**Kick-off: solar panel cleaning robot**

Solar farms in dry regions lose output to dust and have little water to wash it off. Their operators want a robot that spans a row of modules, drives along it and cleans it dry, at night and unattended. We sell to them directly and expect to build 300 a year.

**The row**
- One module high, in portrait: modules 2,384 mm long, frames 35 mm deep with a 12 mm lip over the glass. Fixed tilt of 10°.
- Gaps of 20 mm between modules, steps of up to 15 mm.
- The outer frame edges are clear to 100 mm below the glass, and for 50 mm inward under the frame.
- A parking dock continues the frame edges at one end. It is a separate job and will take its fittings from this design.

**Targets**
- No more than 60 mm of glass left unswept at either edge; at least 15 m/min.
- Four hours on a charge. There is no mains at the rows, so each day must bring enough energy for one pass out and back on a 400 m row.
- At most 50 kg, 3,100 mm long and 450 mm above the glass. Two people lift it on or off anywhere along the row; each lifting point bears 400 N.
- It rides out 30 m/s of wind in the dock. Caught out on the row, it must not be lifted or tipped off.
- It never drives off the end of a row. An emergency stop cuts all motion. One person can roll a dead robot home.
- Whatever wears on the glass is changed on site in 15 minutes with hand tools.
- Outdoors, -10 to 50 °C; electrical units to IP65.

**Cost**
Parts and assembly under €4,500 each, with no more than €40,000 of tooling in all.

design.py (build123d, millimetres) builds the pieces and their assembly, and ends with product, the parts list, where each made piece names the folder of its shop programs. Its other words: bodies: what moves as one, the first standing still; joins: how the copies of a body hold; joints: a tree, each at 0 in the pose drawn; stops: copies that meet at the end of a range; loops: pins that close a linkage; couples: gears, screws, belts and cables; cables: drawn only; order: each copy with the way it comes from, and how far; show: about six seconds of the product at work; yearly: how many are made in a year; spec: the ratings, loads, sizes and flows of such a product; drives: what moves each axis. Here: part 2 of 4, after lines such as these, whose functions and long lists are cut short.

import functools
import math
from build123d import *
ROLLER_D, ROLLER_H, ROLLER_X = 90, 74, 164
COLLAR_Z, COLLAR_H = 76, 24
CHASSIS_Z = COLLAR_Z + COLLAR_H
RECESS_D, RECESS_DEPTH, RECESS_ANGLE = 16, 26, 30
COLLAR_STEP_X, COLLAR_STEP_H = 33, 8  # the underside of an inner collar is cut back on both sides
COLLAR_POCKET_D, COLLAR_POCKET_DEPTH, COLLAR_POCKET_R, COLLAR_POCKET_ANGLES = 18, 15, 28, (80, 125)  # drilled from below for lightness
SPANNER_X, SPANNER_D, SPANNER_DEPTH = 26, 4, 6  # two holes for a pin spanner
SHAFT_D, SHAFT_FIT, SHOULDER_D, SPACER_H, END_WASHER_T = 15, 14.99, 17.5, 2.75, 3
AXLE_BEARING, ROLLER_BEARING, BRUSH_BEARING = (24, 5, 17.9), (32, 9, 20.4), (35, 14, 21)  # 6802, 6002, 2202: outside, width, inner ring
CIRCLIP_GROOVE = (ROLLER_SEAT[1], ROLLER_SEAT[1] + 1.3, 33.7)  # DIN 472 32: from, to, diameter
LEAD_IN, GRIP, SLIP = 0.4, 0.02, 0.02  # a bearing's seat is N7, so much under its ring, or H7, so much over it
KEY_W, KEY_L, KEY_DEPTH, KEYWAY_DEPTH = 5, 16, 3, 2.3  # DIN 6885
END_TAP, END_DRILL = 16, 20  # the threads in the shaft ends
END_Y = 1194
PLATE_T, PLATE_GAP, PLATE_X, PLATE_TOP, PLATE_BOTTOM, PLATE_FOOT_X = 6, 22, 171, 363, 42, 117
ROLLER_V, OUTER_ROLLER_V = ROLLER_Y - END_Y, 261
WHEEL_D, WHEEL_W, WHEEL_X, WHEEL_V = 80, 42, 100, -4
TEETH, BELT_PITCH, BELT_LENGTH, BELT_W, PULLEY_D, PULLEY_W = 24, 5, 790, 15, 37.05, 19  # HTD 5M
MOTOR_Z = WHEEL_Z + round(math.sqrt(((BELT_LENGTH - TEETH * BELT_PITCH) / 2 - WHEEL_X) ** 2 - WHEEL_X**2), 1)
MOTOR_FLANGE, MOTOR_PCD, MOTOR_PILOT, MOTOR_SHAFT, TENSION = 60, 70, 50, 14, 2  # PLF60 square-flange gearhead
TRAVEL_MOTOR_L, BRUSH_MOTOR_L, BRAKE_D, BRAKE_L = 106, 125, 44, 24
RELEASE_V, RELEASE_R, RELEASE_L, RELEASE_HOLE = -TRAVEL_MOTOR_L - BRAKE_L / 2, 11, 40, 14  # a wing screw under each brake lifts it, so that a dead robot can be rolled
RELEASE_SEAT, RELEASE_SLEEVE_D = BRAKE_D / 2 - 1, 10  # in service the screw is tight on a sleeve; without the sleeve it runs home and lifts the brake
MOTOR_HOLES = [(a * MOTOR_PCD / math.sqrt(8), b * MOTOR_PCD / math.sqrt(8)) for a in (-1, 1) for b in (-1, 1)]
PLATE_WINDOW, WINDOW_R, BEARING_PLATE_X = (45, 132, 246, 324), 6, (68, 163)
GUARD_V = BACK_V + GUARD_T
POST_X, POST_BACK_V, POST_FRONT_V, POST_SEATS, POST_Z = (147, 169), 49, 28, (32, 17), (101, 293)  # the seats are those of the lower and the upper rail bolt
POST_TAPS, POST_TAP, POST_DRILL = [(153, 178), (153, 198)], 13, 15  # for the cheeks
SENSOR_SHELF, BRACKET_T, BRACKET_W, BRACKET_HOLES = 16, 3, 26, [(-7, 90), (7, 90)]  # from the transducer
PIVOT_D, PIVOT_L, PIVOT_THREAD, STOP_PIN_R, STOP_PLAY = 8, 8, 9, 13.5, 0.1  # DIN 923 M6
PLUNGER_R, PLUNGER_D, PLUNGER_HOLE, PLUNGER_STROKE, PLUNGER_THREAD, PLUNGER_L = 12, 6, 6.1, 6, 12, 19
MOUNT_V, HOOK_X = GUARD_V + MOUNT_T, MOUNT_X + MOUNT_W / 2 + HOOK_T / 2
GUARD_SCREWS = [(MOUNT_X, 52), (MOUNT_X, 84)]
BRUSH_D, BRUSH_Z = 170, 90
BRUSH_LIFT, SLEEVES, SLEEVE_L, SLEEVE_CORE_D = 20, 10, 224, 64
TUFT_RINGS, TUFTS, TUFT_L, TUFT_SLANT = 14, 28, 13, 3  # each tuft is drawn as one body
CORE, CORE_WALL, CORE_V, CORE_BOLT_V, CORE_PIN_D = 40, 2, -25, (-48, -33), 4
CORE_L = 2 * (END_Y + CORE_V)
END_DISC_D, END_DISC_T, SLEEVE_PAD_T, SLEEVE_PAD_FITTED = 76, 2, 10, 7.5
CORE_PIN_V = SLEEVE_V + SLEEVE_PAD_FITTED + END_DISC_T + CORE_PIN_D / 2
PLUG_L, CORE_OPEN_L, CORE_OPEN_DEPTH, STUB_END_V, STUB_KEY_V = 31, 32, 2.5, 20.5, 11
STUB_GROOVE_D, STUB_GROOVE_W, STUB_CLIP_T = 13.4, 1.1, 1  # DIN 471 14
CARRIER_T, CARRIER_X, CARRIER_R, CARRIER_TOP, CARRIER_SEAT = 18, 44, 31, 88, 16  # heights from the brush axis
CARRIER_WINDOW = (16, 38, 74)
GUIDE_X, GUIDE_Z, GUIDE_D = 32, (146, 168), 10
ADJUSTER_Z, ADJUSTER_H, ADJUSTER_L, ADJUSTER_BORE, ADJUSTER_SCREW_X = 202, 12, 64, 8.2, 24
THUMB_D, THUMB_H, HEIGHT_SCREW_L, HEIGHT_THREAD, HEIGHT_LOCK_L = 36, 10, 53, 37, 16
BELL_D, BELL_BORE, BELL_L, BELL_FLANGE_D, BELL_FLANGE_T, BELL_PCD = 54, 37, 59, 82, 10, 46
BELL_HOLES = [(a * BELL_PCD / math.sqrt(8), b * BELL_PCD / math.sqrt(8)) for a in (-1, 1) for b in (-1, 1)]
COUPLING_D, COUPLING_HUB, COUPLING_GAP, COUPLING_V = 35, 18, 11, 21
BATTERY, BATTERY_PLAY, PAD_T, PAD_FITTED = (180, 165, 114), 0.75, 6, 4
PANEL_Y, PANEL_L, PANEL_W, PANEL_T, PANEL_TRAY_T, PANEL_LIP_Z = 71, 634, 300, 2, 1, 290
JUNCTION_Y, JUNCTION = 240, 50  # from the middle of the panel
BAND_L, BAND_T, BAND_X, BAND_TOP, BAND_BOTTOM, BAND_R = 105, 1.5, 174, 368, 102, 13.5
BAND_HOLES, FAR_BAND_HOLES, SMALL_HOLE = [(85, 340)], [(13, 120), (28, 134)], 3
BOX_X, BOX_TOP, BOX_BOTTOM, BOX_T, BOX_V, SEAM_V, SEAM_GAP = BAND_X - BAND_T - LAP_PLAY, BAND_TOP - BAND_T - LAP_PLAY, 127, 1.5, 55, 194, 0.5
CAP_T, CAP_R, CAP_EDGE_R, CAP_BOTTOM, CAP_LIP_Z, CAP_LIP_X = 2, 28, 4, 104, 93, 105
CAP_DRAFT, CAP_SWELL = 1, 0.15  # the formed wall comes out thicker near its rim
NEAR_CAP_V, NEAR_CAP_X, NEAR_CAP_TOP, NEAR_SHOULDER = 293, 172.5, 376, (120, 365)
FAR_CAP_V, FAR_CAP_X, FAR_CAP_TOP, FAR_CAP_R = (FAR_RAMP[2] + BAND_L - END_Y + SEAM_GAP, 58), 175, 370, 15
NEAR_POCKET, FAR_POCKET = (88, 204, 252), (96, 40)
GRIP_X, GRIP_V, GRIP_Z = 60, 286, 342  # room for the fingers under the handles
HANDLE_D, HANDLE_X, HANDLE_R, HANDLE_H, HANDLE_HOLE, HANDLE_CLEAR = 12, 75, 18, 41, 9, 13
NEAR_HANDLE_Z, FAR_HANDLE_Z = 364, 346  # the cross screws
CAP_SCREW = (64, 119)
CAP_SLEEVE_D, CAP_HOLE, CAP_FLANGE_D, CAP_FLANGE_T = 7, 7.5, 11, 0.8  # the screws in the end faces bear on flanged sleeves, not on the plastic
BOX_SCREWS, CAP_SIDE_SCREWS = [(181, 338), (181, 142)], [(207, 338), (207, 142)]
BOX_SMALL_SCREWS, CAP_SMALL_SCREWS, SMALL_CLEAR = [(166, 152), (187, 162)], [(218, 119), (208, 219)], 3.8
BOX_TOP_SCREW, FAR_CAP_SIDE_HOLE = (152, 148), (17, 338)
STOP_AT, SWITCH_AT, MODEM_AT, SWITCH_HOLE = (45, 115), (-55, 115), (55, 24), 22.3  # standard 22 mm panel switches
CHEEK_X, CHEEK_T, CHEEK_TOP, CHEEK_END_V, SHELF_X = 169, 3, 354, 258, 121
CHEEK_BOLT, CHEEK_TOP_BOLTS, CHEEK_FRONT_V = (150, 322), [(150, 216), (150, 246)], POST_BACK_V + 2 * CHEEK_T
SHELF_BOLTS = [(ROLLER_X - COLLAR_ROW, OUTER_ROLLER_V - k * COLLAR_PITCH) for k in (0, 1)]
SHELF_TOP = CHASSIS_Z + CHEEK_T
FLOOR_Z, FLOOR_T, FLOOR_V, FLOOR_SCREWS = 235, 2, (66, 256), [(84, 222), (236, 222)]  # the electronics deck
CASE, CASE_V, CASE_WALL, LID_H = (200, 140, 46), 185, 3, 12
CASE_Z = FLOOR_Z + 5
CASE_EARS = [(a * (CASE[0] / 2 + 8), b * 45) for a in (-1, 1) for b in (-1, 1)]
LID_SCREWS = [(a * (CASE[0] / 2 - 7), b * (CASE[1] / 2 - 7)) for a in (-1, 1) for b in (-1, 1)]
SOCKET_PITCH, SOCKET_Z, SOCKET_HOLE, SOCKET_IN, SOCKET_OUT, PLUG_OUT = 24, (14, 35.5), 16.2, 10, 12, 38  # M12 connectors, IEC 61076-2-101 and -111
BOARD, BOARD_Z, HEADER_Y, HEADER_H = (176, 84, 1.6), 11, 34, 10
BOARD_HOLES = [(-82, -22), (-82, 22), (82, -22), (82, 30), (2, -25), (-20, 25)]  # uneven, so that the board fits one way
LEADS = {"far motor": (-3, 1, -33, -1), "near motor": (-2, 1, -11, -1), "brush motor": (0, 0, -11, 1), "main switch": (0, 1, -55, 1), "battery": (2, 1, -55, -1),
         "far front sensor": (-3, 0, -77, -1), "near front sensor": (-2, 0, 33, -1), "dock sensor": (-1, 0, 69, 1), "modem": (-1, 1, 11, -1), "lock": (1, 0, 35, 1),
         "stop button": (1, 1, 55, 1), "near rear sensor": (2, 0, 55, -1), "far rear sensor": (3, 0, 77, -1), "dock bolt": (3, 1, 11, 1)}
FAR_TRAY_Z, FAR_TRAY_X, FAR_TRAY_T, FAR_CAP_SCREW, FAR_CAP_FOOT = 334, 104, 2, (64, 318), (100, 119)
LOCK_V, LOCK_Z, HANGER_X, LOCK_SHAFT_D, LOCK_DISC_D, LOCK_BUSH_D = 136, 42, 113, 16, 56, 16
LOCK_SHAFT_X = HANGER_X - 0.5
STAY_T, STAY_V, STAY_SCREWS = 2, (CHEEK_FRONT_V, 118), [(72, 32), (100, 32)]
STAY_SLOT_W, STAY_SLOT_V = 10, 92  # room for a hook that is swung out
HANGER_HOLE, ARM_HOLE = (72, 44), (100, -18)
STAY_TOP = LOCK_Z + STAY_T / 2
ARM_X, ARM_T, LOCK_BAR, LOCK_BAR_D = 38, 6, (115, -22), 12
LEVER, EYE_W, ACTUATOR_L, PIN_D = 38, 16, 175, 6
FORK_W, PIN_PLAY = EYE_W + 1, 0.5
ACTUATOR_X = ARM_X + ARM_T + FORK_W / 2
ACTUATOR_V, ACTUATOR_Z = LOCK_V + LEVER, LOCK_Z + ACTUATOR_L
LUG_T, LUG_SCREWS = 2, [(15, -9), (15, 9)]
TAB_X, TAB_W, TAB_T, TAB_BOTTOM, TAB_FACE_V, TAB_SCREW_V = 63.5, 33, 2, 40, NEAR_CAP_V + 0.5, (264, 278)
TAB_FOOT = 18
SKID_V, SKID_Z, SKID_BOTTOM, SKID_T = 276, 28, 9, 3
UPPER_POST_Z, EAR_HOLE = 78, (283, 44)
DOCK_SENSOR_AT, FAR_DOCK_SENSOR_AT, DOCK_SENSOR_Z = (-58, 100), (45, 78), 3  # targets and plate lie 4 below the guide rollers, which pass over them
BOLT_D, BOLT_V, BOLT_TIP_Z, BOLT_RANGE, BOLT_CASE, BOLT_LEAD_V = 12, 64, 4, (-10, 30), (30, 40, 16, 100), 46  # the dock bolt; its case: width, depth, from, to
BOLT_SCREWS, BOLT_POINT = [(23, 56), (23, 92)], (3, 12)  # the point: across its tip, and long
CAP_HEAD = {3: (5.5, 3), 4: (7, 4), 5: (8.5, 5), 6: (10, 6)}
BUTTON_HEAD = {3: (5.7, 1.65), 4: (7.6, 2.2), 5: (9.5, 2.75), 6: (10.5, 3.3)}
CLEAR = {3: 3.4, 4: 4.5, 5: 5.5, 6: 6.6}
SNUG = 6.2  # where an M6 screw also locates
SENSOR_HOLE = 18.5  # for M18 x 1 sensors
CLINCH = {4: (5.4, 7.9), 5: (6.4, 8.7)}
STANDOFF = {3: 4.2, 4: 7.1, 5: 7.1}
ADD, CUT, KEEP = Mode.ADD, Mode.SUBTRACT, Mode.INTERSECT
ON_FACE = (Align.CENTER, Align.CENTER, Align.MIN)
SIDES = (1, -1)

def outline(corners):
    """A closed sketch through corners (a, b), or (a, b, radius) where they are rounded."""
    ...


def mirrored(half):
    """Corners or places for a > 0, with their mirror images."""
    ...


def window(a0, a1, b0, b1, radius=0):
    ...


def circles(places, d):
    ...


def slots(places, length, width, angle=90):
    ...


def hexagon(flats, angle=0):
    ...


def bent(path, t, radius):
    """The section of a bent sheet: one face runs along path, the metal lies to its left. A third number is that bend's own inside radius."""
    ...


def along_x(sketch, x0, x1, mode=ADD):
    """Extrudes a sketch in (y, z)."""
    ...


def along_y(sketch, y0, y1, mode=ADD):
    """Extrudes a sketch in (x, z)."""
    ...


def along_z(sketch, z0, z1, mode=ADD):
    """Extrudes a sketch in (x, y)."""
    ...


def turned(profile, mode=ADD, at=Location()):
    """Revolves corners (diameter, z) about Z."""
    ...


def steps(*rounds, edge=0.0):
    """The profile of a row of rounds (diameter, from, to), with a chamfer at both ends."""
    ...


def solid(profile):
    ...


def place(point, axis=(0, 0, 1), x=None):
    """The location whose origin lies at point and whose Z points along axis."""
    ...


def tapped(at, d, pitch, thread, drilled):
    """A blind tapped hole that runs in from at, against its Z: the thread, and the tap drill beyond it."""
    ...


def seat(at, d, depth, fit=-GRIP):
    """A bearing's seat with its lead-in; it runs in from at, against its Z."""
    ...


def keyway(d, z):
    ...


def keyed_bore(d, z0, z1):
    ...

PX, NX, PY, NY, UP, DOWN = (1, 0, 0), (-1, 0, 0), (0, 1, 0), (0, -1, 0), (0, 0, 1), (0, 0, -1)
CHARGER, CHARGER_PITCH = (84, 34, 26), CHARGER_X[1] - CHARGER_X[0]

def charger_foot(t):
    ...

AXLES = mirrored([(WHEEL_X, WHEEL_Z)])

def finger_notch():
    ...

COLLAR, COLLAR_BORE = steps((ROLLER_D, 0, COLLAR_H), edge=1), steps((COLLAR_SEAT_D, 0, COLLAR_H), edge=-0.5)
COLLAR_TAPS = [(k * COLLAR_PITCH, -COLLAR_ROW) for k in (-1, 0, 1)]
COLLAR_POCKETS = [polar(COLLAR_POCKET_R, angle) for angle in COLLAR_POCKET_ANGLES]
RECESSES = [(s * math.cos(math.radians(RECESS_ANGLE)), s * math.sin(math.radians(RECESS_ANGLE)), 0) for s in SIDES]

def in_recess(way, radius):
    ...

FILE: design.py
def make_outer_collar():
    with BuildPart() as collar:
        turned(COLLAR + COLLAR_BORE[::-1])
        for at in COLLAR_POCKETS:
            turned([(0, 0), (COLLAR_POCKET_D, 0), (COLLAR_POCKET_D, COLLAR_POCKET_DEPTH), (0, COLLAR_POCKET_DEPTH + 0.3 * COLLAR_POCKET_D)], CUT, Pos(at))
        for x, y in COLLAR_TAPS:
            tapped(place((x, y, COLLAR_H)), 6, 1, END_TAP, END_DRILL)
        along_z(circles(mirrored([(SPANNER_X, 0)]), SPANNER_D), COLLAR_H - SPANNER_DEPTH, COLLAR_H, CUT)
        for way in RECESSES:
            turned(solid([(6, -ROLLER_D / 2), (6, -RECESS_DEPTH - 0.3 * (RECESS_D - 6)), (RECESS_D, -RECESS_DEPTH), (RECESS_D, 0)]), CUT, in_recess(way, ROLLER_D / 2))
    return collar.part


def make_collar():
    with BuildPart() as collar:
        add(make_outer_collar())
        for s in SIDES:
            along_z(window(s * COLLAR_STEP_X, s * ROLLER_D, -ROLLER_D, ROLLER_D), 0, COLLAR_STEP_H, CUT)
    return collar.part


# ================================================================ Brush
CORE_BOLTS, CORE_PINS = ([(0, s * (END_Y + v)) for s in SIDES for v in row] for row in (CORE_BOLT_V, [CORE_PIN_V]))


def make_brush_core():
    """One wall is cut away at both ends: without its four bolts the brush turns on the stubs and drops off them."""
    with BuildPart() as core:
        along_y(window(-CORE / 2, CORE / 2, -CORE / 2, CORE / 2), -CORE_L / 2, CORE_L / 2)
        along_y(window(*[s * (CORE / 2 - CORE_WALL) for s in SIDES * 2]), -CORE_L / 2, CORE_L / 2, CUT)
        for s in SIDES:
            along_x(window(s * CORE_L / 2, s * (CORE_L / 2 - CORE_OPEN_L), -CORE, CORE), CORE / 2 - CORE_OPEN_DEPTH, CORE, CUT)
        along_z(circles(CORE_BOLTS, CLEAR[6]), -CORE, 0, CUT)
        along_z(circles(CORE_PINS, CORE_PIN_D), -CORE, CORE, CUT)
    return core.part


BEARING_V = (-CARRIER_SEAT, BRUSH_BEARING[1] - CARRIER_SEAT)
PLUG_D = CORE - 2 * CORE_WALL - 0.4
STUB = steps((PLUG_D, CORE_V - PLUG_L, CORE_V), (20, CORE_V, BEARING_V[0]), (SHAFT_D + GRIP / 2, BEARING_V[0], BEARING_V[1] - 1),
             (MOTOR_SHAFT - 0.02, BEARING_V[1], STUB_END_V), edge=0.5)
STUB_GROOVE = (BEARING_V[1], BEARING_V[1] + STUB_GROOVE_W)


def make_brush_stub():
    """The coupling's hub keeps the near bearing on its stub, a circlip the far one."""
    with BuildPart() as stub:
        turned(solid(STUB))
        turned(steps((STUB_GROOVE_D, *STUB_GROOVE)) + steps((SHAFT_D, *STUB_GROOVE))[::-1], CUT)
        tapped(place((0, 0, STUB_END_V)), 5, 0.8, END_TAP, END_DRILL)
        for v in CORE_BOLT_V:
            tapped(place((0, -PLUG_D / 2, v), NY), 6, 1, END_TAP, END_DRILL)
        keyway(MOTOR_SHAFT, STUB_KEY_V)
    return stub.part


def core_ring(d, t):
    with BuildPart() as disc:
        Cylinder(d / 2, t, align=ON_FACE)
        along_z(window(*[s * (CORE / 2 + 0.3) for s in SIDES * 2]), 0, t, CUT)
    return disc.part


def make_end_disc():
    return core_ring(END_DISC_D, END_DISC_T)


def make_sleeve_pad():  # drawn free; it keeps the sleeves together and takes up their growth
    return core_ring(END_DISC_D, SLEEVE_PAD_T)


CARRIER = mirrored([(CARRIER_R, -CARRIER_R, CARRIER_R), (CARRIER_R, 12, 8), (CARRIER_X, 26, 8), (CARRIER_X, CARRIER_TOP, 6)])
CARRIER_OPENING = 30
CARRIER_SLOT = (GUIDE_Z[0] - BRUSH_LIFT - BRUSH_Z, GUIDE_Z[1] - BRUSH_Z)  # its ends are the stops


def carrier_slot(side):
    return slots([(side * GUIDE_X, sum(CARRIER_SLOT) / 2)], CARRIER_SLOT[1] - CARRIER_SLOT[0] + GUIDE_D, GUIDE_D)


def carrier_window():
    return window(-CARRIER_WINDOW[0], *CARRIER_WINDOW, 6)


def make_carrier():
    with BuildPart() as carrier:
        along_z(outline(CARRIER), -CARRIER_T, 0)
        seat(Location(), BRUSH_BEARING[0], CARRIER_SEAT)
        along_z(circles([(0, 0)], CARRIER_OPENING), -CARRIER_T, 0, CUT)
        along_z(circles(BELL_HOLES, CLEAR[4]), -CARRIER_T, 0, CUT)
        for s in SIDES:
            along_z(carrier_slot(s), -CARRIER_T, 0, CUT)
        along_z(carrier_window(), -CARRIER_T, 0, CUT)
        along_y(circles([(0, -CARRIER_T / 2)], 8), CARRIER_WINDOW[2], CARRIER_TOP, CUT)
    return carrier.part


GUIDE_L = CARRIER_T + 0.15
GUIDE_BUSH, GUIDE_BORE = steps((GUIDE_D - 0.1, 0, GUIDE_L), (18, GUIDE_L, GUIDE_L + 3), edge=0.4), steps((SNUG, 0, GUIDE_L + 3))


def make_guide_bush():
    with BuildPart() as bush:
        turned(GUIDE_BUSH + GUIDE_BORE[::-1])
    return bush.part


def make_adjuster_block():
    with BuildPart() as block:
        Box(ADJUSTER_L, CARRIER_T, ADJUSTER_H, align=ON_FACE)
        along_z(circles([(0, 0)], ADJUSTER_BORE), 0, ADJUSTER_H, CUT)
        along_y(circles(mirrored([(ADJUSTER_SCREW_X, ADJUSTER_H / 2)]), 5), -CARRIER_T, CARRIER_T, CUT)
        along_y(circles([(0, ADJUSTER_H / 2)], 5), -CARRIER_T, 0, CUT)  # the lock screw bears on the height screw's shank, and like it is reached from the brush's side
    return block.part


WAVE_T = 0.8  # the wave washer's fitted height; it is drawn flat
HEIGHT_SCREW = steps((8, -HEIGHT_SCREW_L, 0), (THUMB_D, 0, THUMB_H), edge=0.8)
CLIP_GROOVE = (-WAVE_T - ADJUSTER_H - 0.75, -WAVE_T - ADJUSTER_H)  # DIN 6799 6


def make_height_screw():  # knurled head
    with BuildPart() as screw:
        turned(solid(HEIGHT_SCREW))
        turned(steps((6, *CLIP_GROOVE)) + steps((10, *CLIP_GROOVE))[::-1], CUT)
    return screw.part


BELL = steps((BRUSH_BEARING[0] - 0.06, BEARING_V[1], 0), (BELL_D, 0, BELL_L - BELL_FLANGE_T), (BELL_FLANGE_D, BELL_L - BELL_FLANGE_T, BELL_L), edge=0.5)
BELL_INSIDE = steps((CARRIER_OPENING, BEARING_V[1], 2), (BELL_BORE, 2, BELL_L - 4), (MOTOR_PILOT + 0.04, BELL_L - 4, BELL_L), edge=-0.5)
BELL_TAP, BELL_DRILL = 13.5, 16


def make_bell_housing():
    with BuildPart() as bell:
        turned(BELL + BELL_INSIDE[::-1])
        for x, y in BELL_HOLES:
            tapped(place((x, y, 0), DOWN), 4, 0.7, BELL_TAP, BELL_DRILL)
        along_z(circles(MOTOR_HOLES, 5), BELL_L - BELL_FLANGE_T, BELL_L, CUT)
    return bell.part


# ================================================================ Near box
def make_right_cheek():
    """The side frame of the box: a web, the shelf for the outer roller, the hanger of the lock, and flanges for the end post, the plate and the handle."""
    t, x, inner, root = CHEEK_T, CHEEK_X, CHEEK_X - CHEEK_T, PLATE_T + 2 * CHEEK_T
    shelf_v, hanger_v, top_v, low, high = CHEEK_FRONT_V, 96, BOX_TOP_SCREW[1] - 10, (168, 208), (300, 344)
    boss = 19
    web = [(shelf_v, CHASSIS_Z + 2 * t), (CHEEK_END_V, CHASSIS_Z + 2 * t), (CHEEK_END_V, CHEEK_TOP - 2 * t), (top_v, CHEEK_TOP - 2 * t),
           (top_v, high[1]), (root, high[1]), (root, high[0]), (shelf_v, high[0], 12)]
    hanger = [(shelf_v, CHASSIS_Z - t), (hanger_v, CHASSIS_Z - t), (hanger_v, LOCK_Z + boss, 24), (LOCK_V + boss, LOCK_Z + boss, boss), (LOCK_V + boss, LOCK_Z - boss, boss), (shelf_v, LOCK_Z - boss, 8)]
    with BuildPart() as cheek:
        along_x(outline(web), inner, x)
        along_y(bent([(SHELF_X, CHASSIS_Z), (x, CHASSIS_Z), (x, CHASSIS_Z + 3 * t)], t, t), shelf_v, CHEEK_END_V)
        along_z(outline([(SHELF_X, CHEEK_END_V), (x - 8, CHEEK_END_V), (x - 8, OUTER_ROLLER_V + 18, 15), (SHELF_X, OUTER_ROLLER_V + 18, 5)]), CHASSIS_Z, SHELF_TOP)
        along_y(bent([(SHELF_X + t, SHELF_TOP), (HANGER_X, SHELF_TOP), (HANGER_X, CHASSIS_Z - 2 * t)], t, t), shelf_v, hanger_v)
        along_x(outline(hanger), HANGER_X, HANGER_X + t)
        along_y(bent([(x, CHEEK_TOP - 3 * t), (x, CHEEK_TOP), (x - 32, CHEEK_TOP)], t, t), top_v, CHEEK_END_V)
        for v, width, heights in ((POST_BACK_V, 26, low), (PLATE_T, 34, high)):
            along_z(bent([(x - width, v), (x, v), (x, v + 3 * t)], t, t), *heights)
        for v0, v1, z0, z1 in ((74, 152, 136, 204), (74, 162, 242, 324), (178, 240, 172, 204), (180, 240, 242, 320)):
            along_x(window(v0, v1, z0, z1, 12), inner, x, CUT)
        along_y(circles([*POST_TAPS, CHEEK_BOLT], CLEAR[6]), PLATE_T, POST_BACK_V + t, CUT)
        along_z(circles([BOX_TOP_SCREW], STANDOFF[3]), CHEEK_TOP - t, CHEEK_TOP, CUT)
        along_x(circles([HANGER_HOLE], SMALL_HOLE), HANGER_X, HANGER_X + t, CUT)
        along_z(circles(SHELF_BOLTS, CLEAR[6]), CHASSIS_Z, SHELF_TOP, CUT)
        along_z(circles(CHEEK_TOP_BOLTS, CLEAR[6]), CHEEK_TOP - t, CHEEK_TOP, CUT)
        along_x(circles([(LOCK_V, LOCK_Z)], LOCK_BUSH_D), HANGER_X, HANGER_X + t, CUT)
        along_x(circles(STAY_SCREWS, CLEAR[6]), HANGER_X, HANGER_X + t, CUT)
        along_x(circles(BOX_SCREWS + CAP_SIDE_SCREWS, STANDOFF[4]), inner, x, CUT)
        along_x(circles(BOX_SMALL_SCREWS + CAP_SMALL_SCREWS, STANDOFF[3]), inner, x, CUT)
        for v, z in FLOOR_SCREWS:
            turned([(0, 0), (9, 0), (CLEAR[4], -2.25), (CLEAR[4], -t), (0, -t)], CUT, place((x, v, z), PX))
    return cheek.part


def make_left_cheek():
    with BuildPart() as cheek:
        mirror(make_right_cheek(), Plane.YZ)
    return cheek.part


LUGS = [Pos(ACTUATOR_X + s * FORK_W / 2, ACTUATOR_V, FLOOR_Z - FLOOR_T) * Rot(0, 0, 90 - 90 * s) for s in SIDES]
LUG_NUTS = [(ACTUATOR_X + s * (FORK_W / 2 + x), ACTUATOR_V + y) for s in SIDES for x, y in LUG_SCREWS]


def make_electronics_deck():
    t, x, (v0, v1) = FLOOR_T, CHEEK_X - CHEEK_T, FLOOR_V
    with BuildPart() as deck:
        along_y(bent(mirrored([(x, FLOOR_Z - 24), (x, FLOOR_Z)]), t, t), v0 + 6, v1 - 6)
        along_x(bent([(v1, FLOOR_Z - 18), (v1, FLOOR_Z), (v0, FLOOR_Z), (v0, FLOOR_Z - 18)], t, t), -x + 6, x - 6)
        along_x(circles(FLOOR_SCREWS, CLINCH[4][0]), -x, x, CUT)
        along_z(circles([(a, CASE_V + b) for a, b in CASE_EARS] + LUG_NUTS, CLINCH[4][0]), FLOOR_Z - t, FLOOR_Z, CUT)
        along_z(circles(mirrored(SHELF_BOLTS[1:]), 12), FLOOR_Z - t, FLOOR_Z, CUT)  # lets a driver down to the shelf bolts
    return deck.part


def make_actuator_lug():
    drop = FLOOR_Z - FLOOR_T - ACTUATOR_Z
    with BuildPart() as lug:
        along_y(bent([(22, 0), (0, 0), (0, -drop - 9)], LUG_T, LUG_T), -16, 16)
        along_z(circles(LUG_SCREWS, CLEAR[4]), -LUG_T, 0, CUT)
        along_x(circles([(0, -drop)], PIN_D + 0.2), 0, LUG_T, CUT)
    return lug.part


CAP_INSIDE_V = NEAR_CAP_V - CAP_T
TAB_FEET = mirrored([((TAB_W + TAB_FOOT) / 2, v) for v in TAB_SCREW_V])
TAB_SCREWS = mirrored([(TAB_X + x, v) for x, v in TAB_FEET])


def make_front_tie():
    t, x, v = CHEEK_T, 146, CAP_INSIDE_V
    with BuildPart() as tie:
        along_x(bent([(v - 20, SHELF_TOP), (v, SHELF_TOP), (v, CAP_SCREW[1] + 10)], t, t), -100, 100)
        along_z(window(-x, x, v - 63, v - 8, 6), SHELF_TOP, SHELF_TOP + t)
        along_z(circles(mirrored(SHELF_BOLTS), 7), SHELF_TOP, SHELF_TOP + t, CUT)
        along_z(circles(TAB_SCREWS, CLINCH[5][0]), SHELF_TOP, SHELF_TOP + t, CUT)
        along_y(circles(mirrored([CAP_SCREW]), CLINCH[5][0]), v - t, v, CUT)
    return tie.part


def make_handle_tray():
    """The dark pocket behind the near handle; it carries the handle to the cheeks."""
    t, x, floor, back, top = CHEEK_T, 160, CHEEK_TOP - 2 * CHEEK_T, SEAM_V + 6, NEAR_HANDLE_Z + 7
    with BuildPart() as tray:
        along_x(bent([(back, top), (back, floor), (CAP_INSIDE_V, floor), (CAP_INSIDE_V, top)], t, t), -x + 28, x - 28)
        for s in SIDES:
            along_y(outline([(s * (x - 50), top), (s * (x - 28), top), (s * (x - 28), top - 9)]), back, CAP_INSIDE_V, CUT)
        along_z(window(-x, x, back + 7, CHEEK_END_V, 4), floor, floor + t)
        along_z(circles(mirrored(CHEEK_TOP_BOLTS), CLINCH[5][0]), floor, floor + t, CUT)
        along_y(circles(mirrored([(HANDLE_X, NEAR_HANDLE_Z)]), CLEAR[5]), CAP_INSIDE_V - t, CAP_INSIDE_V, CUT)
        along_z(circles(mirrored([(92, CAP_INSIDE_V - 18)]), 6), floor, floor + t, CUT)  # drains
    return tray.part


def make_far_tray():
    """The dark pocket behind the far handle; it carries the modem and the top of the far cap."""
    t, v = FAR_TRAY_T, FAR_CAP_V[1] - CAP_T
    with BuildPart() as tray:
        along_x(bent([(PLATE_T, PLATE_TOP), (PLATE_T, FAR_TRAY_Z - t), (v - t, FAR_TRAY_Z - t), (v - t, FAR_CAP_SCREW[1] - 9)], t, t), -FAR_TRAY_X, FAR_TRAY_X)
        along_y(finger_notch(), PLATE_T, PLATE_T + t, CUT)
        along_y(circles(mirrored([(HANDLE_X, FAR_HANDLE_Z)]), CLEAR[5]), PLATE_T, PLATE_T + t, CUT)
        along_y(circles(mirrored([FAR_CAP_SCREW]), CLINCH[5][0]), v - t, v, CUT)
        along_z(circles([MODEM_AT], 16.5), FAR_TRAY_Z - t, FAR_TRAY_Z, CUT)
    return tray.part


def make_box_hood():
    t, lip = BOX_T, NEAR_CAP_TOP - CAP_T
    with BuildPart() as hood:
        along_y(bent(mirrored([(BOX_X, BOX_BOTTOM), (BOX_X, BOX_TOP)]), t, BAND_R - t), BOX_V, SEAM_V)
        for s in SIDES:  # reliefs beside the upstand that closes the step to the cap
            along_z(window(0, s * (NEAR_SHOULDER[0] + 18), SEAM_V - 5, SEAM_V), BOX_TOP - t, BOX_TOP, CUT)
        along_x(bent([(SEAM_V - 10, BOX_TOP - t), (SEAM_V, BOX_TOP - t), (SEAM_V, lip)], t, t), -NEAR_SHOULDER[0] - 16, NEAR_SHOULDER[0] + 16)
        along_x(circles(BOX_SCREWS, CLEAR[4]), -BOX_X, BOX_X, CUT)
        along_x(circles(BOX_SMALL_SCREWS, SMALL_CLEAR), -BOX_X, BOX_X, CUT)
        along_z(circles(mirrored([BOX_TOP_SCREW]), SMALL_CLEAR), BOX_TOP - t, BOX_TOP, CUT)
        along_z(circles([STOP_AT, SWITCH_AT], SWITCH_HOLE), BOX_TOP - t, BOX_TOP, CUT)
    return hood.part


def cap_body(x, top, shoulder, radius, v0, v1, wall, past=0):
    """An end cap as a solid, less wall on every side and past longer at its rim: its section with draft, rounded upright corners and a rounded top edge."""
    low, slope = CAP_LIP_Z - 20, math.tan(math.radians(CAP_DRAFT))
    start, end, proud = v0 - past, v1 - wall, 0.03

    def less(v):
        return wall + (v - v0) * slope

    def section(v):
        crown = [(x - less(v), shoulder[1] - 0.8 * less(v), 14 - wall), (shoulder[0], top - less(v), 50 - wall)] if shoulder else [(x - less(v), top - less(v), radius + 1 - wall)]
        return Plane.XZ.offset(-v) * outline(mirrored([(x - less(v), low + 3 * (v - v0) * slope), *crown]))

    with BuildPart() as body:
        loft([section(start), section(end)], ruled=True)
        fillet(body.edges().group_by(Axis.Y)[-1].sort_by(Axis.Z)[1:], CAP_EDGE_R - wall)
        along_z(outline(mirrored([(x - less(start - 1) + proud, start - 1), (x - less(end) + proud, end, radius - wall)])), low - 5, top + 5, KEEP)
        if not wall:  # the creases over the corners are rounded by a little more than the sheet's thickness
            fillet(body.faces().filter_by(GeomType.CYLINDER).sort_by(SortBy.AREA)[-2:].edges().filter_by_position(Axis.Z, top - 30, top), CAP_T + 0.5)
    return body.part


NEAR_CAP = (NEAR_CAP_X, NEAR_CAP_TOP, NEAR_SHOULDER, CAP_R, SEAM_V + SEAM_GAP, NEAR_CAP_V)
FAR_CAP = (FAR_CAP_X, FAR_CAP_TOP, None, FAR_CAP_R, *FAR_CAP_V)
NOTCH_X, NOTCH_Z = (TAB_X + TAB_W / 2 + 2, TAB_X - TAB_W / 2 - 2), CAP_BOTTOM + 2
NEAR_CAP_EDGE = mirrored([(NEAR_CAP_X + 5, 0), (NEAR_CAP_X + 5, CAP_BOTTOM), (CAP_LIP_X, CAP_BOTTOM), (CAP_LIP_X, CAP_LIP_Z),
                          (NOTCH_X[0], CAP_LIP_Z), (NOTCH_X[0], NOTCH_Z), (NOTCH_X[1], NOTCH_Z), (NOTCH_X[1], CAP_LIP_Z)])
NEAR_HANDLE_V = CAP_INSIDE_V - CHEEK_T - HANDLE_D / 2
NEAR_CAP_HOLES, FAR_CAP_HOLES = mirrored([CAP_SCREW, (HANDLE_X, NEAR_HANDLE_Z)]), mirrored([FAR_CAP_FOOT, FAR_CAP_SCREW])


def near_pocket():
    return window(-NEAR_POCKET[0], *NEAR_POCKET, 6)


def near_grip():
    return window(-GRIP_X, GRIP_X, NEAR_POCKET[2] - 12, GRIP_V, 6)


def far_pocket():
    return window(-FAR_POCKET[0], FAR_POCKET[0], FAR_CAP_V[0] - 20, FAR_POCKET[1], 12)


def make_near_cap():
    with BuildPart() as cap:
        add(cap_body(*NEAR_CAP, 0))
        add(cap_body(*NEAR_CAP, CAP_T, past=1), mode=CUT)
        along_y(outline(NEAR_CAP_EDGE), SEAM_V, NEAR_CAP_V, CUT)
        along_z(near_pocket(), NEAR_HANDLE_Z, NEAR_CAP_TOP, CUT)
        along_z(near_grip(), NEAR_HANDLE_Z, NEAR_CAP_TOP, CUT)
        along_z(circles(mirrored([(HANDLE_X, NEAR_HANDLE_V)]), HANDLE_CLEAR), NEAR_HANDLE_Z, NEAR_CAP_TOP, CUT)
        along_y(circles(NEAR_CAP_HOLES, CAP_HOLE), CAP_INSIDE_V, NEAR_CAP_V, CUT)
        along_x(circles(CAP_SIDE_SCREWS, CLEAR[5]), -NEAR_CAP_X, NEAR_CAP_X, CUT)
        along_x(circles(CAP_SMALL_SCREWS, SMALL_CLEAR), -NEAR_CAP_X, NEAR_CAP_X, CUT)
    return cap.part


def make_far_cap():
    v0, v1 = FAR_CAP_V
    with BuildPart() as cap:
        add(cap_body(*FAR_CAP, 0))
        add(cap_body(*FAR_CAP, CAP_T, past=1), mode=CUT)
        along_y(window(-FAR_CAP_X - 5, FAR_CAP_X + 5, 0, CAP_BOTTOM), v0, v1, CUT)
        along_z(far_pocket(), FAR_HANDLE_Z, FAR_CAP_TOP, CUT)
        along_y(circles(FAR_CAP_HOLES, CAP_HOLE), v1 - CAP_T, v1, CUT)
        along_x(circles([FAR_CAP_SIDE_HOLE], SMALL_HOLE), -FAR_CAP_X, FAR_CAP_X, CUT)
    return cap.part

def make_handle():
    with BuildPart() as handle:
        with BuildLine(Plane.XZ):
            FilletPolyline((-HANDLE_X, 0), (-HANDLE_X, HANDLE_H), (HANDLE_X, HANDLE_H), (HANDLE_X, 0), radius=HANDLE_R)
        with BuildSketch(), Locations((-HANDLE_X, 0)):
            Circle(HANDLE_D / 2)
        sweep()
        along_y(circles(mirrored([(HANDLE_X, HANDLE_HOLE)]), 5), -HANDLE_D, HANDLE_D, CUT)
    return handle.part


# ================================================================ Parking lock
LOCK_SHAFT, SPIGOT_D, SPIGOT_L = steps((LOCK_SHAFT_D, -LOCK_SHAFT_X, LOCK_SHAFT_X), edge=0.5), 10, 5
SPIGOT_SEAT, LOCK_TAP, LOCK_DRILL = SPIGOT_L + 1, 13, 17


def make_lock_shaft():
    with BuildPart() as shaft:
        turned(solid(LOCK_SHAFT))
        for s in SIDES:
            along_z(circles([(0, 0)], SPIGOT_D), s * LOCK_SHAFT_X, s * (LOCK_SHAFT_X - SPIGOT_SEAT), CUT)
            tapped(place((0, 0, s * (LOCK_SHAFT_X - SPIGOT_SEAT)), (0, 0, s)), 6, 1, LOCK_TAP, LOCK_DRILL)
    return shaft.part


def make_lock_arm():
    v, z = LOCK_BAR
    with BuildPart() as arm:
        along_z(outline([(-15, 14, 13), (LEVER + 4, 12, 30), (v + 15, z + 13, 13), (v + 15, z - 14, 13), (v - 40, z - 14, 40), (-15, -14, 12)]), 0, ARM_T)
        along_z(circles([(0, 0)], LOCK_SHAFT_D + 0.2), 0, ARM_T, CUT)
        along_z(circles([LOCK_BAR], LOCK_BAR_D + 0.2), 0, ARM_T, CUT)
        along_z(circles([ARM_HOLE], 5), 0, ARM_T, CUT)
        along_z(circles([(LEVER, 0)], PIN_D + 0.2), 0, ARM_T, CUT)
    return arm.part


def make_lock_lever():
    with BuildPart() as lever:
        along_z(slots([(LEVER / 2, 0)], LEVER + 28, 28, 0), 0, ARM_T)
        along_z(circles([(0, 0)], LOCK_SHAFT_D + 0.2), 0, ARM_T, CUT)
        along_z(circles([(LEVER, 0)], PIN_D + 0.2), 0, ARM_T, CUT)
    return lever.part


LOCK_BAR_X = ARM_X + ARM_T


def make_lock_bar():
    with BuildPart() as bar:
        Cylinder(LOCK_BAR_D / 2, 2 * LOCK_BAR_X)
    return bar.part


JOURNAL_D, JOURNAL_L, DISC_T, DISC_HUB = 13.9, 4.8, 3, 5
DISC_L = JOURNAL_L + DISC_T + DISC_HUB
LOCK_DISC = steps((SPIGOT_D - 0.04, -SPIGOT_L, 0), (JOURNAL_D, 0, JOURNAL_L), (LOCK_DISC_D, JOURNAL_L, JOURNAL_L + DISC_T), (24, JOURNAL_L + DISC_T, DISC_L), edge=0.5)
LOCK_DISC_BORE = steps((SNUG, -SPIGOT_L, DISC_L))


def make_lock_disc():
    with BuildPart() as disc:
        turned(LOCK_DISC + LOCK_DISC_BORE[::-1])
    return disc.part


def make_lock_stay():
    """Takes the wind's side load from the lock's hangers to the bearing plates."""
    t, back, top, slot = STAY_T, MOUNT_V, STAY_TOP, (HOOK_X - STAY_SLOT_W / 2, HOOK_X + STAY_SLOT_W / 2)
    with BuildPart() as stay:
        along_y(bent(mirrored([(HANGER_X, top - 19), (HANGER_X, top)]), t, t), *STAY_V)
        for s in SIDES:  # a tab on each side of the brush motor
            along_x(bent([(back, top + 17), (back, top - t), (STAY_V[0], top - t)], t, t), s * (BELL_FLANGE_D / 2 + 4), s * slot[0])
            along_z(window(s * slot[0], s * slot[1], back, STAY_SLOT_V, 3), top - t, top, CUT)
        along_x(circles(STAY_SCREWS, CLINCH[5][0]), -HANGER_X, HANGER_X, CUT)
        along_z(circles([DOCK_SENSOR_AT], SENSOR_HOLE), top - t, top, CUT)
        along_y(circles(mirrored(GUARD_SCREWS[:1]), CLEAR[6]), back, back + t, CUT)
    return stay.part


GUIDE_POSTS = [(SKID_V, SKID_Z), (SKID_V, UPPER_POST_Z)]


def make_lock_guide():
    t, half, face, top = TAB_T, TAB_W / 2, TAB_FACE_V, SHELF_TOP - 3 * TAB_T - 1
    with BuildPart() as guide:
        along_z(bent([(half, face - 10), (half, face), (-half, face), (-half, face - 10)], t, t), TAB_BOTTOM, top)
        along_y(window(-half + 2 * t + 1, half - 2 * t - 1, top, SHELF_TOP + 1), face - t, face)
        v0, v1 = TAB_SCREW_V[0] - 6, TAB_SCREW_V[1] + 6
        ear = [(face - 2 * t - 1, top), (v0, top), (v0, top - 6, 5), (SKID_V - 14, top - 16, 10), (SKID_V - 14, SKID_Z - 13, 13), (face - 2 * t - 1, SKID_Z - 13, 13)]
        for s in SIDES:
            along_x(outline(ear), s * half, s * (half - t))
            along_y(bent([(s * (half + TAB_FOOT), SHELF_TOP), (s * (half - t), SHELF_TOP), (s * (half - t), top)][::s], t, t), v0, v1)
        along_x(circles(GUIDE_POSTS, CLEAR[6]), -half, half, CUT)
        along_x(circles([EAR_HOLE], 3), -half, half, CUT)
        along_z(circles(TAB_FEET, CLEAR[5]), SHELF_TOP - t, SHELF_TOP, CUT)
    return guide.part


SKID_X = TAB_X + TAB_W / 2 + SKID_T


def make_lock_skid():
    with BuildPart() as skid:
        along_y(bent([(-SKID_X, SKID_Z), (-SKID_X, SKID_BOTTOM), (SKID_X, SKID_BOTTOM), (SKID_X, SKID_Z)], SKID_T, SKID_T), -9, 17)
        for s in SIDES:
            along_x(outline([(-9, SKID_Z), (17, SKID_Z), (17, SKID_Z + 13, 13), (-9, SKID_Z + 13, 13)]), s * SKID_X, s * (SKID_X - SKID_T))
        along_x(circles([(0, SKID_Z)], CLEAR[6]), -SKID_X, SKID_X, CUT)
    return skid.part


SKID_POST = steps((12, -TAB_W / 2 + TAB_T, TAB_W / 2 - TAB_T), edge=0.5)


def make_skid_post():
    with BuildPart() as post:
        turned(solid(SKID_POST))
        Hole(3)
    return post.part


def make_controller_board():
    with BuildPart() as board:
        along_z(window(-BOARD[0] / 2, BOARD[0] / 2, -BOARD[1] / 2, BOARD[1] / 2), 0, BOARD[2])
        along_z(circles(BOARD_HOLES, 3.2), 0, BOARD[2], CUT)
    return board.part


# ================================================================ Bought parts
def revolved(profile):
    with BuildPart() as part:
        turned(profile)
    return part.part


def ring(bore, d, z0, z1):
    return revolved([(bore, z0), (d, z0), (d, z1), (bore, z1)])


@functools.cache
def screw(kind, d, length):
    shank = [(0, -length), (0.8 * d, -length), (d, 0.1 * d - length)]
    with BuildPart() as part:
        if kind == "ISO4762":
            head, top = CAP_HEAD[d]
            turned([*shank, (d, 0), (head, 0), (head, 0.9 * top), (0.9 * head, top), (0, top)])
        elif kind == "ISO7380":
            head, top = BUTTON_HEAD[d]
            turned([*shank, (d, 0), (head, 0), (head, 0.15 * top), (0.9 * head, 0.4 * top), (0.7 * head, 0.75 * top), (0.45 * head, top), (0, top)])
        elif kind == "ISO10642":
            top = 0
            turned([*shank, (d, -0.62 * d), (2.24 * d, 0), (0, 0)])
        elif kind == "ISO4026":
            top = 0
            turned([*shank, (d, 0), (0, 0)])
        else:
            turned([*shank, (d, 0), (0, 0)])
            along_z(hexagon(10), 0, 4)
        if kind != "ISO4017":
            along_z(hexagon((0.8 if kind == "ISO4762" else 0.55) * d), top - 0.42 * d, top, CUT)
    return part.part


def nut(d, flats, height):
    with BuildPart() as part:
        along_z(hexagon(flats), 0, height)
        Hole(d / 2)
    return part.part


def clinch_nut(d):
    shank, body = CLINCH[d]
    return revolved([(d, -0.9), (shank, -0.9), (shank, 0), (body, 0), (body, 2), (d, 2)])


def e_clip(groove, d):
    with BuildPart() as clip:
        add(ring(groove, d, 0, 0.7))
        along_z(window(0, d, -0.42 * groove, 0.42 * groove), 0, 0.7, CUT)
    return clip.part


def circlip():
    with BuildPart() as clip:
        along_z(circles([(0, 0)], CIRCLIP_GROOVE[2]), 0, 1.2)
        along_z(circles([(0.6, 0)], 28.5), 0, 1.2, CUT)
        along_z(window(0, 20, -3, 3), 0, 1.2, CUT)
    return clip.part


def stub_circlip():
    with BuildPart() as clip:
        along_z(circles([(-0.4, 0)], 16.8), 0, STUB_CLIP_T)
        along_z(window(5, 10.2, -4, 4, 1.5), 0, STUB_CLIP_T)
        along_z(circles([(0, 0)], STUB_GROOVE_D), 0, STUB_CLIP_T, CUT)
        along_z(window(0, 11, -0.6, 0.6), 0, STUB_CLIP_T, CUT)
        along_z(circles([(8.3, s * 2.3) for s in SIDES], 1.7), 0, STUB_CLIP_T, CUT)
    return clip.part


def inner_ring(bearing):
    return ring(SHAFT_D, bearing[2], 0, bearing[1])


def outer_ring(bearing):
    """The outer ring with its seals."""
    d, width, bore = bearing
    seal = (d + bore) / 2 + 0.3
    return revolved([(bore + 0.1, 0.3), (seal, 0.3), (seal, 0), (d, 0), (d, width), (seal, width), (seal, width - 0.3), (bore + 0.1, width - 0.3)])


def key():
    with BuildPart() as part:
        along_x(slots([(0, 0)], KEY_L, KEY_W), 0, KEY_W)
    return part.part


PULLEY_HUB = (30, 8)


def pulley(bore, driver):
    """Only the motor's pulley has flanges and a hub: it goes on with the belt round it, and the belt slides over the other two."""
    with BuildPart() as part:
        with BuildSketch():
            Circle(PULLEY_D / 2)
            with PolarLocations(PULLEY_D / 2 - 0.55, TEETH):
                Circle(1.55, mode=CUT)
        extrude(amount=PULLEY_W)
        if driver:
            for z in (0, PULLEY_W - 1.5):
                along_z(circles([(0, 0)], PULLEY_D + 5), z, z + 1.5)
            along_z(circles([(0, 0)], PULLEY_HUB[0]), PULLEY_W, PULLEY_W + PULLEY_HUB[1])
            along_y(circles([(0, PULLEY_W + PULLEY_HUB[1] / 2)], 5), 0, PULLEY_D, CUT)
        keyed_bore(bore, 0, PULLEY_W + PULLEY_HUB[1])
    return part.part


def belt():  # drawn without its teeth
    with BuildPart() as part:
        for radius, mode in ((PULLEY_D / 2 + 1.7, ADD), (PULLEY_D / 2, CUT)):
            along_y(offset(outline([*AXLES, (0, MOTOR_Z)]), radius, mode=Mode.PRIVATE), -BELT_W / 2, BELT_W / 2, mode)
    return part.part


MOTOR_D, MOTOR_FLANGE_T, MOTOR_LEAD = 57, 8, 11


def gearmotor(length, hole, brake):
    with BuildPart() as case:
        turned(solid([(MOTOR_D - 4, -length), (MOTOR_D, 2 - length), *steps((MOTOR_D, 2.5 - length, -52), (52, -52, 0), (MOTOR_PILOT, 0, 3))[1:]]))
        along_z(window(*[s * MOTOR_FLANGE / 2 for s in SIDES * 2], 4), -MOTOR_FLANGE_T, 0)
        along_z(circles(MOTOR_HOLES, hole), -MOTOR_FLANGE_T, 0, CUT)
        along_z(circles([(0, 0)], MOTOR_SHAFT + 0.1), -20, 3, CUT)
        if brake:  # the lead then leaves at the side
            along_z(circles([(0, 0)], BRAKE_D), -length - BRAKE_L, -length)
            for s in SIDES:
                along_y(circles([(0, RELEASE_V)], 6), s * BRAKE_D, s * (RELEASE_R - 4), CUT)
                along_y(circles([(0, RELEASE_V)], RELEASE_SLEEVE_D + 2), s * BRAKE_D, s * RELEASE_SEAT, CUT)
            along_x(circles([(0, MOTOR_LEAD - length)], 12), 0, MOTOR_D / 2 + 5)
        else:
            along_z(circles([(0, 15)], 12), -length - 5, -length)
    return case.part


def wing_screw():
    with BuildPart() as part:
        turned(solid([(4.8, -RELEASE_L), (6, 0.6 - RELEASE_L), (6, 0), (13, 0), (10, 8)]))
        along_y(outline(mirrored([(4, 1), (16.5, 7, 4), (15, 16, 4), (7, 15, 3), (3, 7)])), -1.25, 1.25)
    return part.part


def pivot_screw():
    with BuildPart() as part:
        turned(solid(steps((6, -PIVOT_L - PIVOT_THREAD, -PIVOT_L), (PIVOT_D - 0.04, -PIVOT_L, 0), (13, 0, 3.1), edge=0.5)))
        along_z(window(-7, 7, -0.8, 0.8), 1.5, 3.1, CUT)
    return part.part


PLUNGER_HEX, PLUNGER_NECK = 5, 10


def plunger():
    with BuildPart() as body:
        turned(solid(steps((PLUNGER_THREAD, -PLUNGER_L, PLUNGER_NECK), edge=0.8)))
        along_z(hexagon(14), 0, PLUNGER_HEX)
        Hole(PLUNGER_D / 2)
    return body.part


def plunger_pin():
    """With its knob; the spring inside the body holds the knob on the body's neck."""
    tip, top = -PLUNGER_L - PLUNGER_STROKE, PLUNGER_NECK + 16
    return revolved(solid([(PLUNGER_D - 1, tip), (PLUNGER_D - 0.04, tip + 0.5), (PLUNGER_D - 0.04, PLUNGER_NECK), (14, PLUNGER_NECK), (14, top - 9, 3), (25, top - 6, 2), (25, top, 3)]))


def motor_shaft(length):
    with BuildPart() as shaft:
        turned(solid(steps((MOTOR_SHAFT, -19.9, length), edge=0.5)))
        along_x(slots([(0, length - 11)], KEY_L + 2, KEY_W), 0, MOTOR_SHAFT / 2 + 2)
    return shaft.part


def sectors(middles, span, r0, r1):
    with BuildSketch() as sketch:
        for middle in middles:
            add(outline([(0, 0), *[(2 * r1 * math.cos(a), 2 * r1 * math.sin(a)) for a in (math.radians(middle + s * span / 2) for s in SIDES)]]))
        Circle(r1, mode=KEEP)
        Circle(r0, mode=CUT)
    return sketch.sketch


def coupling_hub():
    """Its jaws stand on z = 0; the boss at its back bears on the inner ring."""
    back = BEARING_V[1] - COUPLING_V
    with BuildPart() as hub:
        turned(solid(steps((19, back, -COUPLING_HUB), (COUPLING_D, -COUPLING_HUB, 0))))
        along_z(sectors((30, 150, 270), 40, 11.2, COUPLING_D / 2), 0, COUPLING_GAP - 1)
        keyed_bore(MOTOR_SHAFT, back, 0)
        along_y(circles([(0, -COUPLING_HUB / 2)], 5), 0, COUPLING_D, CUT)
    return hub.part


def coupling_spider():
    with BuildPart() as spider:
        add(ring(19, 22, 0, COUPLING_GAP))
        along_z(sectors(range(0, 360, 60), 20, 10, COUPLING_D / 2), 0, COUPLING_GAP)
    return spider.part


def brush_sleeve(flare=0):
    """Rings of tufts on a core with a square bore; each ring is turned a little further, so that the rows slant. On an end sleeve the last ring fans out."""
    root, tip, pitch = SLEEVE_CORE_D / 2 - 1, BRUSH_D / 2 - 0.5, SLEEVE_L / TUFT_RINGS
    last = SLEEVE_L - (pitch - TUFT_L) / 2
    lengths = [TUFT_L] * (TUFT_RINGS - 1) + [SLEEVE_L + flare - last + TUFT_L if flare else TUFT_L]
    with BuildSketch() as tufts:
        Circle(root + 1.5)
        with PolarLocations(0, TUFTS):
            add(outline([(root, -2.2), (tip, -8), (tip, 8), (root, 2.2)]))
    with BuildPart() as sleeve:
        add([Pos(0, 0, (k + 0.5) * pitch - TUFT_L / 2) * Rot(0, 0, 360 / TUFTS * TUFT_SLANT * k / TUFT_RINGS) * Solid.extrude(tufts.face(), (0, 0, length)) for k, length in enumerate(lengths)])
        if flare:
            turned(solid([(END_DISC_D + 12, last), (BRUSH_D + 2, SLEEVE_L + flare)]), CUT)
            with BuildSketch(Plane.XY.offset(last)), PolarLocations(0, 2, angular_range=180):  # four gaps let the stub, the pin and the bolts through
                Rectangle(BRUSH_D + 2, CORE)
            extrude(amount=flare + 2, mode=CUT)
        Cylinder(SLEEVE_CORE_D / 2, SLEEVE_L, align=ON_FACE)
        along_z(window(*[s * (CORE / 2 + 0.25) for s in SIDES * 2]), 0, SLEEVE_L, CUT)
    return sleeve.part


def solar_laminate():
    with BuildPart() as panel:
        Box(PANEL_W, PANEL_L - 4, PANEL_T, align=ON_FACE)
        along_z(window(-1, 1, -PANEL_L / 2, PANEL_L / 2), PANEL_T - 0.2, PANEL_T, CUT)  # the gap between its two strings of cells
        along_z(circles([(0, JUNCTION_Y)], JUNCTION), -15, 0)  # junction box
    return panel.part


def battery():
    with BuildPart() as pack:
        Box(*BATTERY, align=ON_FACE)
        fillet(pack.edges(), 4)
    return pack.part


PLUG_THREAD = 8
CHARGER_SOCKET = place((15, -CHARGER[1] / 2, 14), NY)


def charger():
    with BuildPart() as unit:
        charger_foot(2)
        Box(*CHARGER, align=ON_FACE)
        turned(solid(steps((12, -PLUG_THREAD - 1, 0))), CUT, CHARGER_SOCKET)
    return unit.part


SERVICE_D, SERVICE_L = 16, 35


def capped_fitting(cap_d):
    """The fuse holder or the charge socket, with its screw cap on."""
    return revolved(solid(steps((SERVICE_D, -SERVICE_L, 0), (21, 0, 3), (cap_d, 3, 15), edge=0.5)))


def cable_clip():
    with BuildPart() as clip:
        along_y(window(-16, 16, 0, 27, 2), -7, 7)
        along_y(window(-13, 13, 11, 25, 3), -7, 7, CUT)
        along_y(window(-3, 3, 20, 27), -7, 7, CUT)
    return clip.part


def edge_trim():
    half = (PLATE_WINDOW[1] - PLATE_WINDOW[0]) / 2 - WINDOW_R
    with BuildPart() as trim:
        along_x(window(-2, PLATE_T + 2, -6, 2, 1.5), -half, half)
        along_x(window(0.2, PLATE_T - 0.2, -6, 0), -half, half, CUT)
    return trim.part


SENSOR_L = 62
SENSOR_SHOULDER, DOCK_SENSOR_SHOULDER = SENSOR_SHELF + BRACKET_T, STAY_TOP - DOCK_SENSOR_Z


def sensor(shoulder):
    with BuildPart() as unit:
        turned(solid(steps((18, 0, SENSOR_L - 10), (12, SENSOR_L - 10, SENSOR_L), edge=0.5)))
        along_z(hexagon(24, 30), shoulder, shoulder + 4)
    return unit.part


SWITCH_L, STOP_STROKE = 40, 4


def stop_button():
    return revolved(solid(steps((22, -SWITCH_L - 1, 0), (24, 0, 13))))


def stop_legend():
    with BuildPart() as plate:
        along_z(window(-17, 17, -17, 17, 4), -1, 0)
        Hole(SWITCH_HOLE / 2)
    return plate.part


def stop_head():
    return revolved([(24.1, 8), (26, 8), (26, 17), (31, 21, 1), (31, 26, 2), (16, 28), (0, 28), (0, 13 + STOP_STROKE), (24.1, 13 + STOP_STROKE)])


def main_switch():
    return revolved(solid(steps((22, -SWITCH_L - 1, 0), (26, 0, 2), (10, 2, 12))))


def switch_knob():
    return revolved([(10.1, 2.1), (23, 2.1), (23, 14), (25, 15), (25, 19, 1.5), (0, 19), (0, 12.1), (10.1, 12.1)])


MODEM_STUD = 14


def modem():
    return revolved([(0, -MODEM_STUD), (16, -MODEM_STUD), (16, 0), (24, 0), (22, 48), (30, 50), (30, 58, 3), (0, 58)])


def case_shell(z0, z1, floor):
    """Walls with a post in each corner, and a floor between two heights."""
    half = [s * size / 2 for size in CASE[:2] for s in SIDES]
    along_z(window(*half, 7), z0, z1)
    along_z(window(*[h - math.copysign(CASE_WALL, h) for h in half], 4), z0, z1, CUT)
    along_z(circles(LID_SCREWS, 12), z0, z1)
    if floor:
        along_z(window(*half, 7), *floor)


SOCKETS = {lead: place((column * SOCKET_PITCH, -CASE[1] / 2, SOCKET_Z[row]), NY) for lead, (column, row, _, _) in LEADS.items()}
VENT = place((CASE[0] / 2, 0, 32), PX)


def case_base():
    with BuildPart() as base:
        case_shell(0, CASE[2], (0, CASE_WALL))
        for x, y in CASE_EARS:
            along_z(window(x - math.copysign(14, x), x + math.copysign(7, x), y - 8, y + 8, 3), FLOOR_Z - CASE_Z, 2)
        along_z(circles(CASE_EARS, CLEAR[5]), FLOOR_Z - CASE_Z, 2, CUT)
        along_z(circles(BOARD_HOLES, 7), 0, BOARD_Z)
        along_z(circles(BOARD_HOLES, 3), CASE_WALL, BOARD_Z, CUT)
        along_z(circles(LID_SCREWS, 4), CASE[2] - 10, CASE[2], CUT)
        along_y(circles([(at.position.X, at.position.Z) for at in SOCKETS.values()], SOCKET_HOLE), -CASE[1] / 2, CASE_WALL - CASE[1] / 2, CUT)
        turned(solid(steps((12.2, -CASE_WALL, 0))), CUT, VENT)
    return base.part


GASKET_T, GASKET_FITTED = 1.25, 1


def case_gasket():  # drawn free
    with BuildPart() as gasket:
        case_shell(0, GASKET_T, None)
        along_z(circles(LID_SCREWS, CLEAR[4]), 0, GASKET_T, CUT)
    return gasket.part


def case_lid():
    with BuildPart() as lid:
        case_shell(0, LID_H, (LID_H - CASE_WALL, LID_H))
        along_z(circles(LID_SCREWS, CLEAR[4]), 0, LID_H, CUT)
    return lid.part


def panel_socket():
    floor = SOCKET_OUT - PLUG_THREAD - 1
    return revolved([(0, -SOCKET_IN), *steps((16, -SOCKET_IN, 0), (19, 0, 3), (16, 3, SOCKET_OUT), edge=0.5), (12, SOCKET_OUT), (12, floor), (0, floor)])


def cable_plug():
    return revolved(solid([*steps((12, -PLUG_THREAD, 0), (15, 0, 14), (13, 14, PLUG_OUT - 10)), (8, PLUG_OUT)]))


def dock_bolt():
    width, depth, z0, z1 = BOLT_CASE
    (x, low), _ = BOLT_SCREWS
    with BuildPart() as unit:
        along_z(outline(mirrored([(width / 2, GUARD_V), (width / 2, GUARD_V + depth, 10)])), z0, z1)
        along_y(window(-x - 7, x + 7, low - 8, z1, 4), GUARD_V, GUARD_V + 3)
        along_y(circles([(0, z1 - 20)], 9), GUARD_V + depth, GUARD_V + depth + 8)  # hand release
        along_y(circles(mirrored(BOLT_SCREWS), CLEAR[4]), GUARD_V, GUARD_V + 3, CUT)
        along_z(circles([(0, BOLT_V)], BOLT_D + 0.1), z0, z1 - 4, CUT)
    return unit.part


def dock_bolt_pin():
    return revolved(solid([(BOLT_POINT[0], 0), (BOLT_D, BOLT_POINT[1]), (BOLT_D, 80)]))


def actuator():
    with BuildPart() as unit:
        along_x(outline([(-8, -12), (8, -12), (8, 8, 8), (-8, 8, 8)]), -EYE_W / 2, EYE_W / 2)
        along_z(window(-18, 18, -52, 16, 15), -44, -12)
        along_z(circles([(0, 0)], 20), -133, -44)
        along_z(circles([(0, -35)], 30), -112, -44)
        along_z(circles([(0, 0)], 14.1), -133, -ACTUATOR_L + 120, CUT)
        along_x(circles([(0, 0)], PIN_D + 0.1), -EYE_W, EYE_W, CUT)
    return unit.part


def actuator_rod():
    with BuildPart() as rod:
        along_x(circles([(0, 0)], 16), -EYE_W / 2, EYE_W / 2)
        Cylinder(7, 100, align=ON_FACE)
        along_x(circles([(0, 0)], PIN_D + 0.1), -EYE_W, EYE_W, CUT)
    return rod.part


def clevis_pin(grip):
    return revolved(solid(steps((PIN_D, -grip - 3.5, -grip - 0.85), (4, -grip - 0.85, -grip - 0.1), (PIN_D, -grip - 0.1, 0), (10, 0, 2), edge=0.5)))


SHOULDER_L, SHOULDER_THREAD = 30, 9.5  # ISO 7379


def release_pin():
    """With its knurled nut off, this pin is drawn by hand and frees the lock from its actuator."""
    with BuildPart() as pin:
        turned(solid(steps((5, -SHOULDER_L - SHOULDER_THREAD, -SHOULDER_L), (PIN_D, -SHOULDER_L, 0), (10, 0, 4.5), edge=0.5)))
        along_z(hexagon(3), 2, 4.5, CUT)
    return pin.part


# ================================================================ Where the copies stand
FAR, NEAR = ENDS = Pos(0, END_Y, 0), Rot(0, 0, 180) * Pos(0, END_Y, 0)
FLIP = Rot(180, 0, 0)


def on(frames, *places):
    return [frame * at for frame in frames for at in places]


def at_z(*heights):
    return [Pos(0, 0, z) for z in heights]


def on_face(places, v, way=PY):
    """Places (x, z) on a face across the beam."""
    return [place((x, v, z), way) for x, z in places]


def on_sides(places, x, outward=1):
    """Places (y, z) on both flanks."""
    return [place((s * x, y, z), (s * outward, 0, 0)) for s in SIDES for y, z in places]


def on_top(places, z, way=UP):
    return [place((x, y, z), way) for x, y in places]


def cap_flank(v):
    """The outside of the near cap under a screw's head."""
    return NEAR_CAP_X - (v - 4 - SEAM_V - SEAM_GAP) * math.tan(math.radians(CAP_DRAFT))


AXLE_AT = on(ENDS, *[place((x, 0, z), PY, UP) for x, z in AXLES])
HUB_AT = on(AXLE_AT, Pos(0, 0, WHEEL_V) * FLIP)
